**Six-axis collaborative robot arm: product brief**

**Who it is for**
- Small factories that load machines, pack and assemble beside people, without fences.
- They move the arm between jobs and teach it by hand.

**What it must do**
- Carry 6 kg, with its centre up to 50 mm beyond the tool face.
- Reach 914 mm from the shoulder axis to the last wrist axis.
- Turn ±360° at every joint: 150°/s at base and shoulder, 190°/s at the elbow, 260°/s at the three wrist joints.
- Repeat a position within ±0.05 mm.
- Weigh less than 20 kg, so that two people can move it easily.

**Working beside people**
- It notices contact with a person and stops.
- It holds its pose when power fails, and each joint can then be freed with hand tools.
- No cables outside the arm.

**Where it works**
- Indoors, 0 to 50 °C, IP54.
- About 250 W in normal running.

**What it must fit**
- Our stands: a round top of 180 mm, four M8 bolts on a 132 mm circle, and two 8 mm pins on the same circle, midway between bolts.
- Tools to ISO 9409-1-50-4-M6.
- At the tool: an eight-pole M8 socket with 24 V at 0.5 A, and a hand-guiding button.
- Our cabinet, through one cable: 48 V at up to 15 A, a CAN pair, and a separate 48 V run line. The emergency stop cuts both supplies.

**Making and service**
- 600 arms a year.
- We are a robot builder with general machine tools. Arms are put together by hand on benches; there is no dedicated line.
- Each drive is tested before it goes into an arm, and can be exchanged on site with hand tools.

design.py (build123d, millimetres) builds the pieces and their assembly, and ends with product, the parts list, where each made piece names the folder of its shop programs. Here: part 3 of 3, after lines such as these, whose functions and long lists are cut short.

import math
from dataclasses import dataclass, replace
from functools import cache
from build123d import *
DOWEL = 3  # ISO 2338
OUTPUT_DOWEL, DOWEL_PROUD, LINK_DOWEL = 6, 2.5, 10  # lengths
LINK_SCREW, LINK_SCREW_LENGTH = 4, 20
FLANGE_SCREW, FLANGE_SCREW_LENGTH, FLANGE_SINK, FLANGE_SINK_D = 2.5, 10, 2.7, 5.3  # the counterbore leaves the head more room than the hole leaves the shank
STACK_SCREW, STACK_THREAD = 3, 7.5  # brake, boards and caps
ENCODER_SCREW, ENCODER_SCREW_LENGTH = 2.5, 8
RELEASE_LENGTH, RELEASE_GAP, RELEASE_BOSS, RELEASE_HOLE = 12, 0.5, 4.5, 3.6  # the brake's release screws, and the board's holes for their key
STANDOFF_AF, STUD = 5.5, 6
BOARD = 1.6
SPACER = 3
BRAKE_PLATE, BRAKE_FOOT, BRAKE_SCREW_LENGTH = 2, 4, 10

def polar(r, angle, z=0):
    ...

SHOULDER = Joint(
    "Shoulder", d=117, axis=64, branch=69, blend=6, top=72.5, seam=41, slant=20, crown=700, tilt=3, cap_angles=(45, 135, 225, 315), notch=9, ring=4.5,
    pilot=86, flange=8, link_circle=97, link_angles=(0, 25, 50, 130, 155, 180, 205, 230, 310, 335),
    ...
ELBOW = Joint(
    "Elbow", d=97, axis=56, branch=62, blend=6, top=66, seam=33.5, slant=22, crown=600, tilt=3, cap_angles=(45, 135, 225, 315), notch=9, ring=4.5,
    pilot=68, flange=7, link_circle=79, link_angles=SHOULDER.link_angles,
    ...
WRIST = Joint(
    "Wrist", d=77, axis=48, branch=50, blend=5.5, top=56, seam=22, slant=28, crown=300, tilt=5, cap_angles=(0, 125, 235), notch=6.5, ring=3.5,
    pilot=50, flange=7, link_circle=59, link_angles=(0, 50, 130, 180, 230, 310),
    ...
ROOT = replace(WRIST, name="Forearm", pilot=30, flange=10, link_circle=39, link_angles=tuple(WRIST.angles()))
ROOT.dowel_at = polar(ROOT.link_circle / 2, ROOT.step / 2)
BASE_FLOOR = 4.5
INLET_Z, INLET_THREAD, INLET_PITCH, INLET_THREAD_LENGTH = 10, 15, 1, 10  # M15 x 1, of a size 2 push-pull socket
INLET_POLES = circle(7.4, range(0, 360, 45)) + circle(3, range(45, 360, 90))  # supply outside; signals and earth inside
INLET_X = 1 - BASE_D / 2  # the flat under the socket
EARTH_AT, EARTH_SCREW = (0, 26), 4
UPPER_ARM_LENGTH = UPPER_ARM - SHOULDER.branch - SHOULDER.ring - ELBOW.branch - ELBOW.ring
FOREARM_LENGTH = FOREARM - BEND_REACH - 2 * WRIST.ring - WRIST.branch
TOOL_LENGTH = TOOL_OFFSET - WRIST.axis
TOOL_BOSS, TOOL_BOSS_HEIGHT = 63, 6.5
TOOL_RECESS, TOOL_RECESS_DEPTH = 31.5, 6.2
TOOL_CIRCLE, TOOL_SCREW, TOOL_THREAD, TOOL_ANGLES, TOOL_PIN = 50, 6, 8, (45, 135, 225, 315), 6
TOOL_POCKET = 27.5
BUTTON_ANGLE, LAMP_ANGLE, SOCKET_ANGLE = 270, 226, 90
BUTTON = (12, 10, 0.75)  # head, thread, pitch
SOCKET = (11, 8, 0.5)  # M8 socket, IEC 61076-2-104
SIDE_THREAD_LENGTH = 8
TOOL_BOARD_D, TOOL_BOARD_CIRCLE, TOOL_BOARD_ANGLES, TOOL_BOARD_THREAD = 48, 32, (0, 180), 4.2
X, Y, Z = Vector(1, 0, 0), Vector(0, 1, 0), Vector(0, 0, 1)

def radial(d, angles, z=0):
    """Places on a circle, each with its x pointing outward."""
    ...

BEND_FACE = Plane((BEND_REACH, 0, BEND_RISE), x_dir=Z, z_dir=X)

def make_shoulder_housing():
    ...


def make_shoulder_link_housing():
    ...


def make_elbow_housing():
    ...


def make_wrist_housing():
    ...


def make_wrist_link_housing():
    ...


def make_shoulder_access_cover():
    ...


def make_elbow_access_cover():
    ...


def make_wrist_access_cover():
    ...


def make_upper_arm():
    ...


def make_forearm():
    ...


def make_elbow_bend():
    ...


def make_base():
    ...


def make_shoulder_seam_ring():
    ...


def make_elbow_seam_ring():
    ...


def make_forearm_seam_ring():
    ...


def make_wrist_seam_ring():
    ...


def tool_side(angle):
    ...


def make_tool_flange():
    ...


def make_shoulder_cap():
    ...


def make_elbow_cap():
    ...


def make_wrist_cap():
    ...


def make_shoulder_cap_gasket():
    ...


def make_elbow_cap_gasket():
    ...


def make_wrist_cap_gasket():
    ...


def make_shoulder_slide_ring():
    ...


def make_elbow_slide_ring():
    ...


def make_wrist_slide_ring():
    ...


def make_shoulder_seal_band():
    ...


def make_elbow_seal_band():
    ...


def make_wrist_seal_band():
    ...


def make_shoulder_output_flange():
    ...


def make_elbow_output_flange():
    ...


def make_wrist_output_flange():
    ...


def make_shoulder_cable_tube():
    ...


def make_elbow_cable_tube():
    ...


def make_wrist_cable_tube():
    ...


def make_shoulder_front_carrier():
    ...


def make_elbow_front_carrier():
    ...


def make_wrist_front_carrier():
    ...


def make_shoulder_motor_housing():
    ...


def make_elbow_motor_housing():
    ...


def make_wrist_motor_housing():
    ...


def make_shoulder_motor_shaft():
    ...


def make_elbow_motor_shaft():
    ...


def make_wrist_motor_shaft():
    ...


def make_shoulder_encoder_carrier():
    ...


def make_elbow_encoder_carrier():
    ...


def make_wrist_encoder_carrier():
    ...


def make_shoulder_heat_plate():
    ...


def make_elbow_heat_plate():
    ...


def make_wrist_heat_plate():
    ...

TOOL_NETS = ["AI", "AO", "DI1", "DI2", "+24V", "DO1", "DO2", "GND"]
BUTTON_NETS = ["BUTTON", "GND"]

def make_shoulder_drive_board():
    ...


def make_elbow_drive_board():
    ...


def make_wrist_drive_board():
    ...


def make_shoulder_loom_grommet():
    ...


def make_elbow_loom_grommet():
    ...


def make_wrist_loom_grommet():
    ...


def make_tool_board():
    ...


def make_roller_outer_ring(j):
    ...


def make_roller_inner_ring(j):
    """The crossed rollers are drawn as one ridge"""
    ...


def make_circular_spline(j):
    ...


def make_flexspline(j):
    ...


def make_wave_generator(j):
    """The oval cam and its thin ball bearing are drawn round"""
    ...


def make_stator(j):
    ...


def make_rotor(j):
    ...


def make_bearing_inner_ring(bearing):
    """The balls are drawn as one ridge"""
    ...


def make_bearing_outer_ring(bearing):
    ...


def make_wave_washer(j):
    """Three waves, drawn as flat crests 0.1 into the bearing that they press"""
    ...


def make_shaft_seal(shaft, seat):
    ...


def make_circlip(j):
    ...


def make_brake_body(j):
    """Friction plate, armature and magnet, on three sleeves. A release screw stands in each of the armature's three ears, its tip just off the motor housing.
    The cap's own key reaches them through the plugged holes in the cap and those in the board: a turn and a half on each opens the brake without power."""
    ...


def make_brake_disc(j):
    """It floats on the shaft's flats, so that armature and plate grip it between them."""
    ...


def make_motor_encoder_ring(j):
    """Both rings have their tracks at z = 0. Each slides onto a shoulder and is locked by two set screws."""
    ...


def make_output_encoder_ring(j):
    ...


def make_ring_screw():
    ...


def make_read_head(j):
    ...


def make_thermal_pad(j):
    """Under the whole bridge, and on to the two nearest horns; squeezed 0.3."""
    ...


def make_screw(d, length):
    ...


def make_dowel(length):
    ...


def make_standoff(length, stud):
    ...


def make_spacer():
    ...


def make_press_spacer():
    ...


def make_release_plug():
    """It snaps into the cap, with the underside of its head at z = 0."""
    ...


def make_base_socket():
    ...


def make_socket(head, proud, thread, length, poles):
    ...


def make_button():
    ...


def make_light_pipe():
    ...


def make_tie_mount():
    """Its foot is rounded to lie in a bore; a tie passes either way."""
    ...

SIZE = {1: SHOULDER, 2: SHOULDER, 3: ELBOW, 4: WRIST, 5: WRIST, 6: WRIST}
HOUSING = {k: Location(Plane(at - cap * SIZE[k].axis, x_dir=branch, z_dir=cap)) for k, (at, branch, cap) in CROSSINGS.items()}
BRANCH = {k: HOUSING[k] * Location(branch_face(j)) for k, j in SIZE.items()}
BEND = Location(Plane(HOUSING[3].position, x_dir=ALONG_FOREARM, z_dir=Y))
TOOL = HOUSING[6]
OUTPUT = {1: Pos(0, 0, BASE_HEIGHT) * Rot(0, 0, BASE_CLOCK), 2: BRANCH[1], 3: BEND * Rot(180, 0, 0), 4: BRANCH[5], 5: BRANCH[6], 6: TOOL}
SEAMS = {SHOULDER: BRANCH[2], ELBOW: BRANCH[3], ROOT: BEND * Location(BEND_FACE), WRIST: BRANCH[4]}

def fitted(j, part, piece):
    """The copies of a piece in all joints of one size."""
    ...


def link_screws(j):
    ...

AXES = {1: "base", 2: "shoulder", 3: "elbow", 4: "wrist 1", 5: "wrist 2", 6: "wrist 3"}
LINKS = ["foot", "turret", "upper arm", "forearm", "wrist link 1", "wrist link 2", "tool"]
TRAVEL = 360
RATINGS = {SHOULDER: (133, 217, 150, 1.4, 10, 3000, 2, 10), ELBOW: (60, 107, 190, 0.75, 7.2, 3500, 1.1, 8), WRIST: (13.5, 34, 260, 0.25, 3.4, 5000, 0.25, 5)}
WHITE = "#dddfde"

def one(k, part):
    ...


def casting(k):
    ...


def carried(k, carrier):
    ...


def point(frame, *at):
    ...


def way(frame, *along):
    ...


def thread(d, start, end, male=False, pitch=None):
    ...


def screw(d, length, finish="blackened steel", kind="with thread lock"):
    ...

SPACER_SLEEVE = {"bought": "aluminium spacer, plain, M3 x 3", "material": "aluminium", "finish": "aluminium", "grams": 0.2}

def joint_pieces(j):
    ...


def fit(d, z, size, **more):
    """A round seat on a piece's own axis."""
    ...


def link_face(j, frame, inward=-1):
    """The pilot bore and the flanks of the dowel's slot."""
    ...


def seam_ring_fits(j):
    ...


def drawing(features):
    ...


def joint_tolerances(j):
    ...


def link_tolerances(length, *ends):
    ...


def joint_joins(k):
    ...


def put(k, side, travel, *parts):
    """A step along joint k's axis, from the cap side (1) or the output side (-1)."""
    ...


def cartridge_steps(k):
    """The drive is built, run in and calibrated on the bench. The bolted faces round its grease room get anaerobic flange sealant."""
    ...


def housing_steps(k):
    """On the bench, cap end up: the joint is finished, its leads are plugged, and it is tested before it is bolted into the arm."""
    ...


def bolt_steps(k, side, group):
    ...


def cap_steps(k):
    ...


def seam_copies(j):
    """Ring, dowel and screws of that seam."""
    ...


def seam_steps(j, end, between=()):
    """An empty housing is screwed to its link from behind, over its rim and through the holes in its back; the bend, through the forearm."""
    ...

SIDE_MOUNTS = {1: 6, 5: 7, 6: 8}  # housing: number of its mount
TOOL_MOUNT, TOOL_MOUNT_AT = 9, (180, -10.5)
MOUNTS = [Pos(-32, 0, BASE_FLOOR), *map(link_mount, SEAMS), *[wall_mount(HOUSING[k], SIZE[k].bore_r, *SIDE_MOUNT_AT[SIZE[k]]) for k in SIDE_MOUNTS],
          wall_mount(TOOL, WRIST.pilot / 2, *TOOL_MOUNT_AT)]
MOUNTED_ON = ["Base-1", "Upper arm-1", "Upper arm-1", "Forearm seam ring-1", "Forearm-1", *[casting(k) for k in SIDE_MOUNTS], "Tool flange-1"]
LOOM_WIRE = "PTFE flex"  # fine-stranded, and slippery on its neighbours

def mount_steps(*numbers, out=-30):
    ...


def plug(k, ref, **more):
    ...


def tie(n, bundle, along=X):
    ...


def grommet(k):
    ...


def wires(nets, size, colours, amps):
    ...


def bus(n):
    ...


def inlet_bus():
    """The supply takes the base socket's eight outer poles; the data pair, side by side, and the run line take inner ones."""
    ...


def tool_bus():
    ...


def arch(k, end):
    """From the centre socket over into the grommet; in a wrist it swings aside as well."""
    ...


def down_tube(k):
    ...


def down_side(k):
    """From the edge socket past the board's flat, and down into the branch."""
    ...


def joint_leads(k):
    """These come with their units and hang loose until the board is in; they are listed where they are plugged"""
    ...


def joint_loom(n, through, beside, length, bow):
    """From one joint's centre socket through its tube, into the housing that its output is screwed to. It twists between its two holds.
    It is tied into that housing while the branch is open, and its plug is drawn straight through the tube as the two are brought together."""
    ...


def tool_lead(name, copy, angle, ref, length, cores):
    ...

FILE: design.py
def harnesses():
    inlet, here = Vector(INLET_X + INLET_THREAD_LENGTH, 0, INLET_Z), Location()
    poles = {str(n): point(here, inlet + pole.rotate(Axis.Y, 90)) for n, pole in enumerate(INLET_POLES, 1)}
    wrist_bow = [(0, 6, -12), (8, 19, -20)]
    return [
        {"name": "Base loom", "after": "Tie mount-1",
         "ends": {"from": {"on": "Base socket-1", "by": "lead", "at": list(inlet), "out": list(X), "pins": poles}, "to": plug(1, "J1", fitted_in_place=True),
                  "earth": {"on": "Base-1", "by": f"ring M{EARTH_SCREW}", "at": [*EARTH_AT, BASE_FLOOR], "out": way(here, -1, -1, 0), "row": list(Z)}},
         "holds": {"floor": tie(1, 4.8), "grommet": grommet(1)},
         "runs": [["from", 32, "floor"], ["floor", 36, [-17, 5, 9], "earth"],
                  ["floor", 190, [-12, -3, 11], [8, -8, 11], [13, -2, 21], *down_tube(1)[::-1], "grommet"], arch(1, "to")],
         "wires": [*inlet_bus(), ["PE", f"from.{len(poles)}", "earth.1", f"AWG20 {LOOM_WIRE} green-yellow"]]},
        joint_loom(2, 2, 1, 204, [(-8, 8, -11), (-2, 28, -17), (18, 26, -21)]),
        {"name": "Upper arm loom", "after": "Tie mount-3", "ends": {"from": plug(2, "J2"), "to": plug(3, "J2")}, "holds": {"low": tie(2, 4.6), "high": tie(3, 4.6)},
         "runs": [["from", 87, *down_side(2), "low"], {"via": ["low", 265, "high"], "cover": "braid"}, ["high", 85, *down_side(3)[::-1], "to"]], "wires": bus(3)},
        {"name": "Forearm loom", "after": "Tie mount-5", "ends": {"from": plug(3, "J1"), "to": plug(4, "J2")},
         "holds": {"grommet": grommet(3), "low": tie(4, 3.2), "high": tie(5, 3.2)},
         "runs": [arch(3, "from"), ["grommet", 212, *down_tube(3), point(BEND, 4, 0, 35), point(BEND, 30, -3, 57), "low"],
                  {"via": ["low", 272, "high"], "cover": "braid"}, ["high", 75, *down_side(4)[::-1], "to"]], "wires": bus(4)},
        joint_loom(5, 4, 5, 145, wrist_bow), joint_loom(6, 5, 6, 145, wrist_bow),
        {"name": "J6 loom", "after": "Tie mount-9", "ends": {"from": plug(6, "J1"), "to": {"board": "Tool board-1", "ref": "J1"}},
         "holds": {"grommet": grommet(6), "pocket": tie(TOOL_MOUNT, 2.6, Y)},
         "runs": [arch(6, "from"), ["grommet", 128, *down_tube(6), point(TOOL, -4, -5, -9), point(TOOL, -14, -10, -10.5), "pocket"],
                  ["pocket", 42, point(TOOL, -15, 9, -9), point(TOOL, -5, 2, -7), "to"]], "wires": tool_bus()},
        tool_lead("tool", "Tool socket-1", SOCKET_ANGLE, "J2", 37, wires(TOOL_NETS, "AWG28 PTFE", "white brown green yellow grey pink blue red", 0.5)),
        tool_lead("button", "Guide button-1", BUTTON_ANGLE, "J3", 34, wires(BUTTON_NETS, "AWG28 PTFE", "white black", 0.01)),
        *[harness for k in SIZE for harness in joint_leads(k)]]


if __name__ == "__main__":
    assembly = Compound(children=[
        Location() * make_base(),  # Base-1
        Location(Plane((INLET_X, 0, INLET_Z), x_dir=Z, z_dir=-X)) * make_base_socket(),  # Base socket-1
        Pos(*EARTH_AT, BASE_FLOOR + 0.8) * make_screw(EARTH_SCREW, 5),  # Earth screw-1
        BRANCH[2] * Pos(0, 0, SHOULDER.ring) * make_upper_arm(),  # Upper arm-1
        BEND * make_elbow_bend(),  # Elbow bend-1
        SEAMS[ROOT] * Pos(0, 0, ROOT.ring) * make_forearm(),  # Forearm-1
        *[seam * Pos(j.dowel_at) * Pos(0, 0, (j.ring - LINK_DOWEL) / 2) * make_dowel(LINK_DOWEL) for j, seam in SEAMS.items()],  # Link dowel
        SEAMS[ROOT] * make_forearm_seam_ring(),  # Forearm seam ring-1
        *link_screws(ROOT),  # Forearm link screw
        *[place * make_tie_mount() for place in MOUNTS],  # Tie mount
        *fitted(SHOULDER, "housing", make_shoulder_housing()),  # Shoulder housing
        *fitted(SHOULDER, "link housing", make_shoulder_link_housing()),  # Shoulder link housing
        *fitted(SHOULDER, "access cover", make_shoulder_access_cover()),  # Shoulder access cover
        *fitted(SHOULDER, "cap", make_shoulder_cap()),  # Shoulder cap
        *fitted(SHOULDER, "cap gasket", make_shoulder_cap_gasket()),  # Shoulder cap gasket
        *fitted(SHOULDER, "slide ring", make_shoulder_slide_ring()),  # Shoulder slide ring
        *fitted(SHOULDER, "seal band", make_shoulder_seal_band()),  # Shoulder seal band
        *fitted(SHOULDER, "output flange", make_shoulder_output_flange()),  # Shoulder output flange
        *fitted(SHOULDER, "cable tube", make_shoulder_cable_tube()),  # Shoulder cable tube
        *fitted(SHOULDER, "front carrier", make_shoulder_front_carrier()),  # Shoulder front carrier
        *fitted(SHOULDER, "motor housing", make_shoulder_motor_housing()),  # Shoulder motor housing
        *fitted(SHOULDER, "motor shaft", make_shoulder_motor_shaft()),  # Shoulder motor shaft
        *fitted(SHOULDER, "encoder carrier", make_shoulder_encoder_carrier()),  # Shoulder encoder carrier
        *fitted(SHOULDER, "heat plate", make_shoulder_heat_plate()),  # Shoulder heat plate
        *fitted(SHOULDER, "drive board", make_shoulder_drive_board()),  # Shoulder drive board
        *fitted(SHOULDER, "loom grommet", make_shoulder_loom_grommet()),  # Shoulder loom grommet
        *fitted(SHOULDER, "crossed roller outer ring", make_roller_outer_ring(SHOULDER)),  # Shoulder crossed roller outer ring
        *fitted(SHOULDER, "crossed roller inner ring", make_roller_inner_ring(SHOULDER)),  # Shoulder crossed roller inner ring
        *fitted(SHOULDER, "circular spline", make_circular_spline(SHOULDER)),  # Shoulder circular spline
        *fitted(SHOULDER, "flexspline", make_flexspline(SHOULDER)),  # Shoulder flexspline
        *fitted(SHOULDER, "wave generator", make_wave_generator(SHOULDER)),  # Shoulder wave generator
        *fitted(SHOULDER, "stator", make_stator(SHOULDER)),  # Shoulder stator
        *fitted(SHOULDER, "rotor", make_rotor(SHOULDER)),  # Shoulder rotor
        *fitted(SHOULDER, "bearing inner ring", make_bearing_inner_ring(SHOULDER.bearing)),  # Shoulder bearing inner ring
        *fitted(SHOULDER, "bearing outer ring", make_bearing_outer_ring(SHOULDER.bearing)),  # Shoulder bearing outer ring
        *fitted(SHOULDER, "wave washer", make_wave_washer(SHOULDER)),  # Shoulder wave washer
        *fitted(SHOULDER, "shaft seal", make_shaft_seal(SHOULDER.bearing[0], SHOULDER.seal_d)),  # Shoulder shaft seal
        *fitted(SHOULDER, "nose seal", make_shaft_seal(*SHOULDER.nose)),  # Shoulder nose seal
        *fitted(SHOULDER, "circlip", make_circlip(SHOULDER)),  # Shoulder circlip
        *fitted(SHOULDER, "tube bearing inner ring", make_bearing_inner_ring(SHOULDER.tube_bearing)),  # Shoulder tube bearing inner ring
        *fitted(SHOULDER, "tube bearing outer ring", make_bearing_outer_ring(SHOULDER.tube_bearing)),  # Shoulder tube bearing outer ring
        *fitted(SHOULDER, "brake body", make_brake_body(SHOULDER)),  # Shoulder brake body
        *fitted(SHOULDER, "brake disc", make_brake_disc(SHOULDER)),  # Shoulder brake disc
        *fitted(SHOULDER, "motor encoder ring", make_motor_encoder_ring(SHOULDER)),  # Shoulder motor encoder ring
        *fitted(SHOULDER, "output encoder ring", make_output_encoder_ring(SHOULDER)),  # Shoulder output encoder ring
        *fitted(SHOULDER, "thermal pad", make_thermal_pad(SHOULDER)),  # Shoulder thermal pad
        *fitted(SHOULDER, "encoder read head", make_read_head(SHOULDER)),  # Shoulder encoder read head
        *fitted(SHOULDER, "encoder screw", make_screw(ENCODER_SCREW, ENCODER_SCREW_LENGTH)),  # Shoulder encoder screw
        *fitted(SHOULDER, "cap post", make_standoff(SHOULDER.post, STUD)),  # Shoulder cap post
        *fitted(SHOULDER, "board spacer", make_press_spacer()),  # Shoulder board spacer
        *fitted(SHOULDER, "output dowel", make_dowel(OUTPUT_DOWEL)),  # Shoulder output dowel
        *fitted(SHOULDER, "output screw", make_screw(SHOULDER.screw, SHOULDER.lengths[0])),  # Shoulder output screw
        *fitted(SHOULDER, "spline screw", make_screw(SHOULDER.screw, SHOULDER.lengths[1])),  # Shoulder spline screw
        *fitted(SHOULDER, "motor screw", make_screw(SHOULDER.screw, SHOULDER.lengths[2])),  # Shoulder motor screw
        *fitted(SHOULDER, "drive screw", make_screw(SHOULDER.screw, SHOULDER.lengths[3])),  # Shoulder drive screw
        *fitted(SHOULDER, "flange screw", make_screw(FLANGE_SCREW, FLANGE_SCREW_LENGTH)),  # Shoulder flange screw
        *fitted(SHOULDER, "brake screw", make_screw(STACK_SCREW, BRAKE_SCREW_LENGTH)),  # Shoulder brake screw
        *fitted(SHOULDER, "release screw", make_screw(STACK_SCREW, RELEASE_LENGTH)),  # Shoulder release screw
        *fitted(SHOULDER, "motor ring screw", make_ring_screw()),  # Shoulder motor ring screw
        *fitted(SHOULDER, "output ring screw", make_ring_screw()),  # Shoulder output ring screw
        *fitted(SHOULDER, "board screw", make_screw(STACK_SCREW, 14)),  # Shoulder board screw
        *fitted(SHOULDER, "cap screw", make_screw(STACK_SCREW, 8)),  # Shoulder cap screw
        *fitted(SHOULDER, "release plug", make_release_plug()),  # Shoulder release plug
        SEAMS[SHOULDER] * make_shoulder_seam_ring(),  # Shoulder seam ring-1
        *link_screws(SHOULDER),  # Shoulder link screw
        *fitted(ELBOW, "housing", make_elbow_housing()),  # Elbow housing
        *fitted(ELBOW, "access cover", make_elbow_access_cover()),  # Elbow access cover

        *fitted(ELBOW, "cap", make_elbow_cap()),  # Elbow cap
        *fitted(ELBOW, "cap gasket", make_elbow_cap_gasket()),  # Elbow cap gasket
        *fitted(ELBOW, "slide ring", make_elbow_slide_ring()),  # Elbow slide ring
        *fitted(ELBOW, "seal band", make_elbow_seal_band()),  # Elbow seal band
        *fitted(ELBOW, "output flange", make_elbow_output_flange()),  # Elbow output flange
        *fitted(ELBOW, "cable tube", make_elbow_cable_tube()),  # Elbow cable tube
        *fitted(ELBOW, "front carrier", make_elbow_front_carrier()),  # Elbow front carrier
        *fitted(ELBOW, "motor housing", make_elbow_motor_housing()),  # Elbow motor housing
        *fitted(ELBOW, "motor shaft", make_elbow_motor_shaft()),  # Elbow motor shaft
        *fitted(ELBOW, "encoder carrier", make_elbow_encoder_carrier()),  # Elbow encoder carrier
        *fitted(ELBOW, "heat plate", make_elbow_heat_plate()),  # Elbow heat plate
        *fitted(ELBOW, "drive board", make_elbow_drive_board()),  # Elbow drive board
        *fitted(ELBOW, "loom grommet", make_elbow_loom_grommet()),  # Elbow loom grommet
        *fitted(ELBOW, "crossed roller outer ring", make_roller_outer_ring(ELBOW)),  # Elbow crossed roller outer ring
        *fitted(ELBOW, "crossed roller inner ring", make_roller_inner_ring(ELBOW)),  # Elbow crossed roller inner ring
        *fitted(ELBOW, "circular spline", make_circular_spline(ELBOW)),  # Elbow circular spline
        *fitted(ELBOW, "flexspline", make_flexspline(ELBOW)),  # Elbow flexspline
        *fitted(ELBOW, "wave generator", make_wave_generator(ELBOW)),  # Elbow wave generator
        *fitted(ELBOW, "stator", make_stator(ELBOW)),  # Elbow stator
        *fitted(ELBOW, "rotor", make_rotor(ELBOW)),  # Elbow rotor
        *fitted(ELBOW, "bearing inner ring", make_bearing_inner_ring(ELBOW.bearing)),  # Elbow bearing inner ring
        *fitted(ELBOW, "bearing outer ring", make_bearing_outer_ring(ELBOW.bearing)),  # Elbow bearing outer ring
        *fitted(ELBOW, "wave washer", make_wave_washer(ELBOW)),  # Elbow wave washer
        *fitted(ELBOW, "shaft seal", make_shaft_seal(ELBOW.bearing[0], ELBOW.seal_d)),  # Elbow shaft seal
        *fitted(ELBOW, "nose seal", make_shaft_seal(*ELBOW.nose)),  # Elbow nose seal
        *fitted(ELBOW, "circlip", make_circlip(ELBOW)),  # Elbow circlip
        *fitted(ELBOW, "tube bearing inner ring", make_bearing_inner_ring(ELBOW.tube_bearing)),  # Elbow tube bearing inner ring
        *fitted(ELBOW, "tube bearing outer ring", make_bearing_outer_ring(ELBOW.tube_bearing)),  # Elbow tube bearing outer ring
        *fitted(ELBOW, "brake body", make_brake_body(ELBOW)),  # Elbow brake body
        *fitted(ELBOW, "brake disc", make_brake_disc(ELBOW)),  # Elbow brake disc
        *fitted(ELBOW, "motor encoder ring", make_motor_encoder_ring(ELBOW)),  # Elbow motor encoder ring
        *fitted(ELBOW, "output encoder ring", make_output_encoder_ring(ELBOW)),  # Elbow output encoder ring
        *fitted(ELBOW, "thermal pad", make_thermal_pad(ELBOW)),  # Elbow thermal pad
        *fitted(ELBOW, "encoder read head", make_read_head(ELBOW)),  # Elbow encoder read head
        *fitted(ELBOW, "encoder screw", make_screw(ENCODER_SCREW, ENCODER_SCREW_LENGTH)),  # Elbow encoder screw
        *fitted(ELBOW, "cap post", make_standoff(ELBOW.post, STUD)),  # Elbow cap post
        *fitted(ELBOW, "board spacer", make_press_spacer()),  # Elbow board spacer
        *fitted(ELBOW, "output dowel", make_dowel(OUTPUT_DOWEL)),  # Elbow output dowel
        *fitted(ELBOW, "output screw", make_screw(ELBOW.screw, ELBOW.lengths[0])),  # Elbow output screw
        *fitted(ELBOW, "spline screw", make_screw(ELBOW.screw, ELBOW.lengths[1])),  # Elbow spline screw
        *fitted(ELBOW, "motor screw", make_screw(ELBOW.screw, ELBOW.lengths[2])),  # Elbow motor screw
        *fitted(ELBOW, "drive screw", make_screw(ELBOW.screw, ELBOW.lengths[3])),  # Elbow drive screw
        *fitted(ELBOW, "flange screw", make_screw(FLANGE_SCREW, FLANGE_SCREW_LENGTH)),  # Elbow flange screw
        *fitted(ELBOW, "brake screw", make_screw(STACK_SCREW, BRAKE_SCREW_LENGTH)),  # Elbow brake screw
        *fitted(ELBOW, "release screw", make_screw(STACK_SCREW, RELEASE_LENGTH)),  # Elbow release screw
        *fitted(ELBOW, "motor ring screw", make_ring_screw()),  # Elbow motor ring screw
        *fitted(ELBOW, "output ring screw", make_ring_screw()),  # Elbow output ring screw
        *fitted(ELBOW, "board screw", make_screw(STACK_SCREW, 14)),  # Elbow board screw
        *fitted(ELBOW, "cap screw", make_screw(STACK_SCREW, 8)),  # Elbow cap screw
        *fitted(ELBOW, "release plug", make_release_plug()),  # Elbow release plug
        SEAMS[ELBOW] * make_elbow_seam_ring(),  # Elbow seam ring-1
        *link_screws(ELBOW),  # Elbow link screw
        *fitted(WRIST, "housing", make_wrist_housing()),  # Wrist housing
        *fitted(WRIST, "link housing", make_wrist_link_housing()),  # Wrist link housing
        *fitted(WRIST, "access cover", make_wrist_access_cover()),  # Wrist access cover
        *fitted(WRIST, "cap", make_wrist_cap()),  # Wrist cap
        *fitted(WRIST, "cap gasket", make_wrist_cap_gasket()),  # Wrist cap gasket
        *fitted(WRIST, "slide ring", make_wrist_slide_ring()),  # Wrist slide ring
        *fitted(WRIST, "seal band", make_wrist_seal_band()),  # Wrist seal band
        *fitted(WRIST, "output flange", make_wrist_output_flange()),  # Wrist output flange
        *fitted(WRIST, "cable tube", make_wrist_cable_tube()),  # Wrist cable tube
        *fitted(WRIST, "front carrier", make_wrist_front_carrier()),  # Wrist front carrier
        *fitted(WRIST, "motor housing", make_wrist_motor_housing()),  # Wrist motor housing
        *fitted(WRIST, "motor shaft", make_wrist_motor_shaft()),  # Wrist motor shaft
        *fitted(WRIST, "encoder carrier", make_wrist_encoder_carrier()),  # Wrist encoder carrier
        *fitted(WRIST, "heat plate", make_wrist_heat_plate()),  # Wrist heat plate
        *fitted(WRIST, "drive board", make_wrist_drive_board()),  # Wrist drive board
        *fitted(WRIST, "loom grommet", make_wrist_loom_grommet()),  # Wrist loom grommet
        *fitted(WRIST, "crossed roller outer ring", make_roller_outer_ring(WRIST)),  # Wrist crossed roller outer ring
        *fitted(WRIST, "crossed roller inner ring", make_roller_inner_ring(WRIST)),  # Wrist crossed roller inner ring
        *fitted(WRIST, "circular spline", make_circular_spline(WRIST)),  # Wrist circular spline
        *fitted(WRIST, "flexspline", make_flexspline(WRIST)),  # Wrist flexspline
        *fitted(WRIST, "wave generator", make_wave_generator(WRIST)),  # Wrist wave generator
        *fitted(WRIST, "stator", make_stator(WRIST)),  # Wrist stator
        *fitted(WRIST, "rotor", make_rotor(WRIST)),  # Wrist rotor
        *fitted(WRIST, "bearing inner ring", make_bearing_inner_ring(WRIST.bearing)),  # Wrist bearing inner ring
        *fitted(WRIST, "bearing outer ring", make_bearing_outer_ring(WRIST.bearing)),  # Wrist bearing outer ring
        *fitted(WRIST, "wave washer", make_wave_washer(WRIST)),  # Wrist wave washer
        *fitted(WRIST, "shaft seal", make_shaft_seal(WRIST.bearing[0], WRIST.seal_d)),  # Wrist shaft seal
        *fitted(WRIST, "nose seal", make_shaft_seal(*WRIST.nose)),  # Wrist nose seal
        *fitted(WRIST, "circlip", make_circlip(WRIST)),  # Wrist circlip
        *fitted(WRIST, "tube bearing inner ring", make_bearing_inner_ring(WRIST.tube_bearing)),  # Wrist tube bearing inner ring
        *fitted(WRIST, "tube bearing outer ring", make_bearing_outer_ring(WRIST.tube_bearing)),  # Wrist tube bearing outer ring
        *fitted(WRIST, "brake body", make_brake_body(WRIST)),  # Wrist brake body
        *fitted(WRIST, "brake disc", make_brake_disc(WRIST)),  # Wrist brake disc
        *fitted(WRIST, "motor encoder ring", make_motor_encoder_ring(WRIST)),  # Wrist motor encoder ring
        *fitted(WRIST, "output encoder ring", make_output_encoder_ring(WRIST)),  # Wrist output encoder ring
        *fitted(WRIST, "thermal pad", make_thermal_pad(WRIST)),  # Wrist thermal pad
        *fitted(WRIST, "encoder read head", make_read_head(WRIST)),  # Wrist encoder read head
        *fitted(WRIST, "encoder screw", make_screw(ENCODER_SCREW, ENCODER_SCREW_LENGTH)),  # Wrist encoder screw
        *fitted(WRIST, "cap post", make_standoff(WRIST.post, STUD)),  # Wrist cap post
        *fitted(WRIST, "board spacer", make_press_spacer()),  # Wrist board spacer
        *fitted(WRIST, "output dowel", make_dowel(OUTPUT_DOWEL)),  # Wrist output dowel
        *fitted(WRIST, "output screw", make_screw(WRIST.screw, WRIST.lengths[0])),  # Wrist output screw
        *fitted(WRIST, "spline screw", make_screw(WRIST.screw, WRIST.lengths[1])),  # Wrist spline screw
        *fitted(WRIST, "motor screw", make_screw(WRIST.screw, WRIST.lengths[2])),  # Wrist motor screw
        *fitted(WRIST, "drive screw", make_screw(WRIST.screw, WRIST.lengths[3])),  # Wrist drive screw
        *fitted(WRIST, "flange screw", make_screw(FLANGE_SCREW, FLANGE_SCREW_LENGTH)),  # Wrist flange screw
        *fitted(WRIST, "brake screw", make_screw(STACK_SCREW, BRAKE_SCREW_LENGTH)),  # Wrist brake screw
        *fitted(WRIST, "release screw", make_screw(STACK_SCREW, RELEASE_LENGTH)),  # Wrist release screw
        *fitted(WRIST, "motor ring screw", make_ring_screw()),  # Wrist motor ring screw
        *fitted(WRIST, "output ring screw", make_ring_screw()),  # Wrist output ring screw
        *fitted(WRIST, "board screw", make_screw(STACK_SCREW, 14)),  # Wrist board screw
        *fitted(WRIST, "cap screw", make_screw(STACK_SCREW, 8)),  # Wrist cap screw
        *fitted(WRIST, "release plug", make_release_plug()),  # Wrist release plug
        SEAMS[WRIST] * make_wrist_seam_ring(),  # Wrist seam ring-1
        *link_screws(WRIST),  # Wrist link screw
        TOOL * make_tool_flange(),  # Tool flange-1
        TOOL * Location(tool_side(BUTTON_ANGLE)) * make_button(),  # Guide button-1
        TOOL * Location(tool_side(LAMP_ANGLE)) * make_light_pipe(),  # Light pipe-1
        TOOL * Location(tool_side(SOCKET_ANGLE)) * make_socket(SOCKET[0], 8, SOCKET[1], SIDE_THREAD_LENGTH, 8),  # Tool socket-1
        TOOL * Pos(0, 0, SPACER - TOOL_POCKET) * make_tool_board(),  # Tool board-1
        *[TOOL * place * make_spacer() for place in radial(TOOL_BOARD_CIRCLE, TOOL_BOARD_ANGLES, -TOOL_POCKET)],  # Tool board spacer
        *[TOOL * place * make_screw(STACK_SCREW, 8) for place in radial(TOOL_BOARD_CIRCLE, TOOL_BOARD_ANGLES, SPACER + BOARD - TOOL_POCKET)],  # Tool board screw
    ])

    tool_parts = ["Tool flange-1", "Guide button-1", "Light pipe-1", "Tool socket-1", "Tool board-1", "Tool board spacer-1", "Tool board spacer-2", "Tool board screw-1", "Tool board screw-2"]
    product = {
        "name": "Six-axis collaborative robot arm",
        "yearly": 600,
        # Reducers, brakes, encoders and wave springs are named by size and estimated rating, not by a maker's part number
        "pieces": {
            "Base": {"folder": "base", "material": "aluminium 6061-T6", "finish": "chrome"},
            "Upper arm": {"folder": "upper_arm", "material": "aluminium A356", "finish": f"{WHITE} paint"},
            "Elbow bend": {"folder": "elbow_bend", "material": "aluminium A356", "finish": f"{WHITE} paint"},
            "Forearm": {"folder": "forearm", "material": "aluminium A356", "finish": f"{WHITE} paint"},
            "Forearm seam ring": {"folder": "forearm_seam_ring", "material": "aluminium 6061-T6", "finish": "chrome"},
            "Forearm link screw": screw(LINK_SCREW, LINK_SCREW_LENGTH),
            "Tool flange": {"folder": "tool_flange", "material": "aluminium 6061-T6", "finish": "chrome"},
            "Tool board": {"folder": "tool_board", "material": "FR4", "finish": "green"},
            "Base socket": {"bought": "push-pull panel socket, size 2, 12 poles 63 V 5 A, M15 x 1, with one lead on each pole, IP67", "material": "brass", "finish": "nickel", "grams": 14,
                            "threads": [thread(INLET_THREAD, Z * 0, Z * -INLET_THREAD_LENGTH, True, INLET_PITCH)]},
            "Tool socket": {"bought": "M8 panel socket, 8 poles, 30 V 1.5 A, with leads, IP67", "material": "brass", "finish": "nickel", "grams": 6,
                            "threads": [thread(SOCKET[1], Z * 0, Z * -SIDE_THREAD_LENGTH, True, SOCKET[2])]},
            "Guide button": {"bought": "sealed push button 10 mm, momentary, with leads", "material": "PBT", "finish": "white plastic", "grams": 2,
                             "threads": [thread(BUTTON[1], Z * 0, Z * -SIDE_THREAD_LENGTH, True, BUTTON[2])]},
            "Light pipe": {"bought": "press-in light pipe 3 x 12", "material": "PC", "finish": "#3c463e plastic", "grams": 0.1},
            # The earth screw's thread lock also seals its hole through the base
            "Earth screw": screw(EARTH_SCREW, 5, "stainless steel"), "Tool board screw": screw(STACK_SCREW, 8), "Tool board spacer": SPACER_SLEEVE,
            "Link dowel": {"bought": f"ISO2338 {DOWEL}x{LINK_DOWEL}"},
            "Tie mount": {"bought": "bonded cable tie mount 10 x 6, for 2.5 mm ties", "material": "PA66", "finish": "black plastic", "grams": 0.2},
            **joint_pieces(SHOULDER), **joint_pieces(ELBOW), **joint_pieces(WRIST)},
        "bodies": {
            "foot": ["Base-1", "Base socket-1", "Earth screw-1", "Tie mount-1", *carried(1, "output")],
            "turret": [*carried(1, "housing"), *carried(2, "output"), "Tie mount-6"],
            "upper arm": ["Upper arm-1", "Tie mount-2", "Tie mount-3", *carried(2, "housing"), *carried(3, "housing"), *seam_copies(SHOULDER), *seam_copies(ELBOW)],
            "forearm": ["Forearm-1", "Elbow bend-1", "Tie mount-4", "Tie mount-5", *carried(3, "output"), *carried(4, "housing"), *seam_copies(ROOT), *seam_copies(WRIST)],
            "wrist link 1": [*carried(5, "housing"), *carried(4, "output"), "Tie mount-7"],
            "wrist link 2": [*carried(6, "housing"), *carried(5, "output"), "Tie mount-8"],
            "tool": [*tool_parts, "Tie mount-9", *carried(6, "output")],
            **{f"{AXES[k]} motor": carried(k, "rotor") for k in SIZE}},
        "joins": [*[join for k in SIZE for join in joint_joins(k)], ["Light pipe-1", "Tool flange-1", "press"],
                  *[[f"Tie mount-{n}", on, "glue"] for n, on in enumerate(MOUNTED_ON, 1)],
                  *[[*seam_copies(j)[:2], "press"] for j in SEAMS]],
        "joints": [
            *[{"name": AXES[k], "type": "hinge", "on": LINKS[k - 1], "moves": LINKS[k], "at": point(HOUSING[k], 0, 0, j.race_z - j.race / 2),
               "axis": way(HOUSING[k], Z), "range": [-TRAVEL, TRAVEL]} for k, j in SIZE.items()],
            # J1 and J2 stand on their outputs and turn their own housings
            *[{"name": f"{AXES[k]} rotor", "type": "hinge", "on": LINKS[k if k < 3 else k - 1], "moves": f"{AXES[k]} motor",
               "at": point(HOUSING[k], 0, 0, j.stack_z), "axis": way(HOUSING[k], Z)} for k, j in SIZE.items()]],
        "couples": [{"follows": f"{AXES[k]} rotor", "drive": AXES[k], "ratio": j.ratio if k < 3 else -j.ratio,
                     "between": [one(k, "wave generator"), one(k, "flexspline")], "unit": True} for k, j in SIZE.items()],
        "drives": [{"joint": AXES[k], "by": [one(k, "stator"), one(k, "rotor")], "rated": RATINGS[j][0], "peak": RATINGS[j][1], "speed": RATINGS[j][2], "brake": True}
                   for k, j in SIZE.items()],
        "tools": [{"on": "Tool flange-1", "at": point(TOOL, 0, 0, -TOOL_LENGTH), "payload_kg": 6}],
        "order": [
            {"put": ["Base-1"]}, {"put": ["Base socket-1"], "from": [-1, 0, 0], "travel": 20},
            *[{"put": [name], "from": [0, 0, 1], "travel": 40} for name in ("Tie mount-1", "Earth screw-1")],
            *[step for k in SIZE for step in cartridge_steps(k)],
            *[{"group": f"J{k} joint", "steps": [{"put": [casting(k)]}, *housing_steps(k)]} for k in SIDE_MOUNTS],
            {"group": "upper arm", "steps": [{"put": ["Upper arm-1"]}, *mount_steps(2, 3), *seam_steps(SHOULDER, casting(2)), *seam_steps(ELBOW, casting(3)),
                                             *housing_steps(2), *housing_steps(3)]},
            {"group": "forearm", "steps": [{"put": ["Forearm-1"]}, *seam_steps(ROOT, "Elbow bend-1", mount_steps(4, 5)), *seam_steps(WRIST, casting(4)), *housing_steps(4)]},
            {"group": "tool", "steps": [
                {"put": ["Tool flange-1"]}, put(6, 1, 40, "Tool board spacer-1", "Tool board spacer-2"), put(6, 1, 40, "Tool board-1"),
                put(6, 1, 40, "Tool board screw-1", "Tool board screw-2"), *mount_steps(TOOL_MOUNT, out=30),
                *[{"put": [name], "from": way(TOOL, polar(1, angle)), "travel": 20}
                  for name, angle in (("Guide button-1", BUTTON_ANGLE), ("Light pipe-1", LAMP_ANGLE), ("Tool socket-1", SOCKET_ANGLE))]]},
            *bolt_steps(1, 1, "@J1 joint"), *bolt_steps(2, 1, "@upper arm"), *bolt_steps(3, -1, "@forearm"),
            *bolt_steps(4, -1, "@J5 joint"), *bolt_steps(5, -1, "@J6 joint"), *bolt_steps(6, -1, "@tool"),
            *[put(k, 1, 50, "loom grommet") for k in SIZE],
            *[step for k in SIZE for step in cap_steps(k)]],
        # +48V, 15 A, behind a slow 15 A fuse in the cabinet, whose braking resistor takes what the motors give back: by the base socket,
        # then from board to board with the CAN pair, on four contacts and wires a pole as far as the elbow and on two beyond. PE ends on the base.
        # The elbow board passes it on through a slow 6 A fuse, each wrist board through one of 3.5 A, and J6 to the tool through one of 1 A.
        # +48V_RUN, 0.9 A, behind a 2 A fuse in the cabinet: it alone feeds the brakes, each through 0.5 A, and holds the gate drivers awake.
        # +5V, 0.6 A and +3V3, 0.25 A: made on each board from +48V. +24V, 0.5 A: made on the tool board for the tool socket.
        # Each drive board: its bridge feeds the motor lead (J3), a low-side switch the brake lead (J4), and its processor reads both encoders (J5).
        # Tool board: two inputs, two outputs and two analogue lines on the tool lead (J2), and the guide button on its lead (J3).
        # The stop button is on the cabinet's pendant: its two contactors cut +48V and, on poles of its own, +48V_RUN. No motor can feed that line,
        # so the springs close the brakes and the gates go off, whatever the processors do. A 30 V suppressor ends each coil's current quickly, and a capacitor
        # keeps the gate driver awake for 45 to 90 ms, in which the processor shorts the windings until the brake has gripped.
        "harnesses": harnesses(),
        "show": [{"move": {"base": 40, "shoulder": 60, "elbow": 10, "wrist 1": 70, "wrist 3": 90}, "seconds": 1.3},
                 {"move": {"base": 0, "shoulder": 25, "elbow": -10, "wrist 1": 15, "wrist 2": 70, "wrist 3": 190}, "seconds": 1.2},
                 {"move": {"base": -130, "shoulder": 70, "elbow": -15, "wrist 1": 55, "wrist 2": 0, "wrist 3": -180}, "seconds": 2.4},
                 {"move": {"base": 0, "shoulder": 0, "elbow": 0, "wrist 1": 0, "wrist 3": 0}, "seconds": 1.6}],
        "tolerances": {
            "Base": drawing(link_face(SHOULDER, OUTPUT[1])), "Forearm seam ring": drawing(seam_ring_fits(ROOT)),
            "Upper arm": link_tolerances(UPPER_ARM_LENGTH, SHOULDER, ELBOW), "Forearm": link_tolerances(FOREARM_LENGTH, ROOT, WRIST),
            "Elbow bend": drawing(link_face(ELBOW, Rot(180, 0, 0)) + link_face(ROOT, Location(BEND_FACE))),
            "Tool flange": drawing([*link_face(WRIST, Location()), fit(TOOL_RECESS, 3 - TOOL_LENGTH, "H7"), fit(TOOL_BOSS, 3 - TOOL_LENGTH, "h8"),
                                    {"at": [TOOL_CIRCLE / 2, 0, 3 - TOOL_LENGTH], "size": "H7"}]),
            **joint_tolerances(SHOULDER), **joint_tolerances(ELBOW), **joint_tolerances(WRIST)},
        "stands": False, "mounted": ["Base-1"],
        "spec": {"grams": 17500, "volts": 48, "watts": 250, "ip": 54, "celsius": [0, 50], "mates": [["Tool flange-1", "PCD 50"], ["Base-1", "PCD 132"]]},
    }
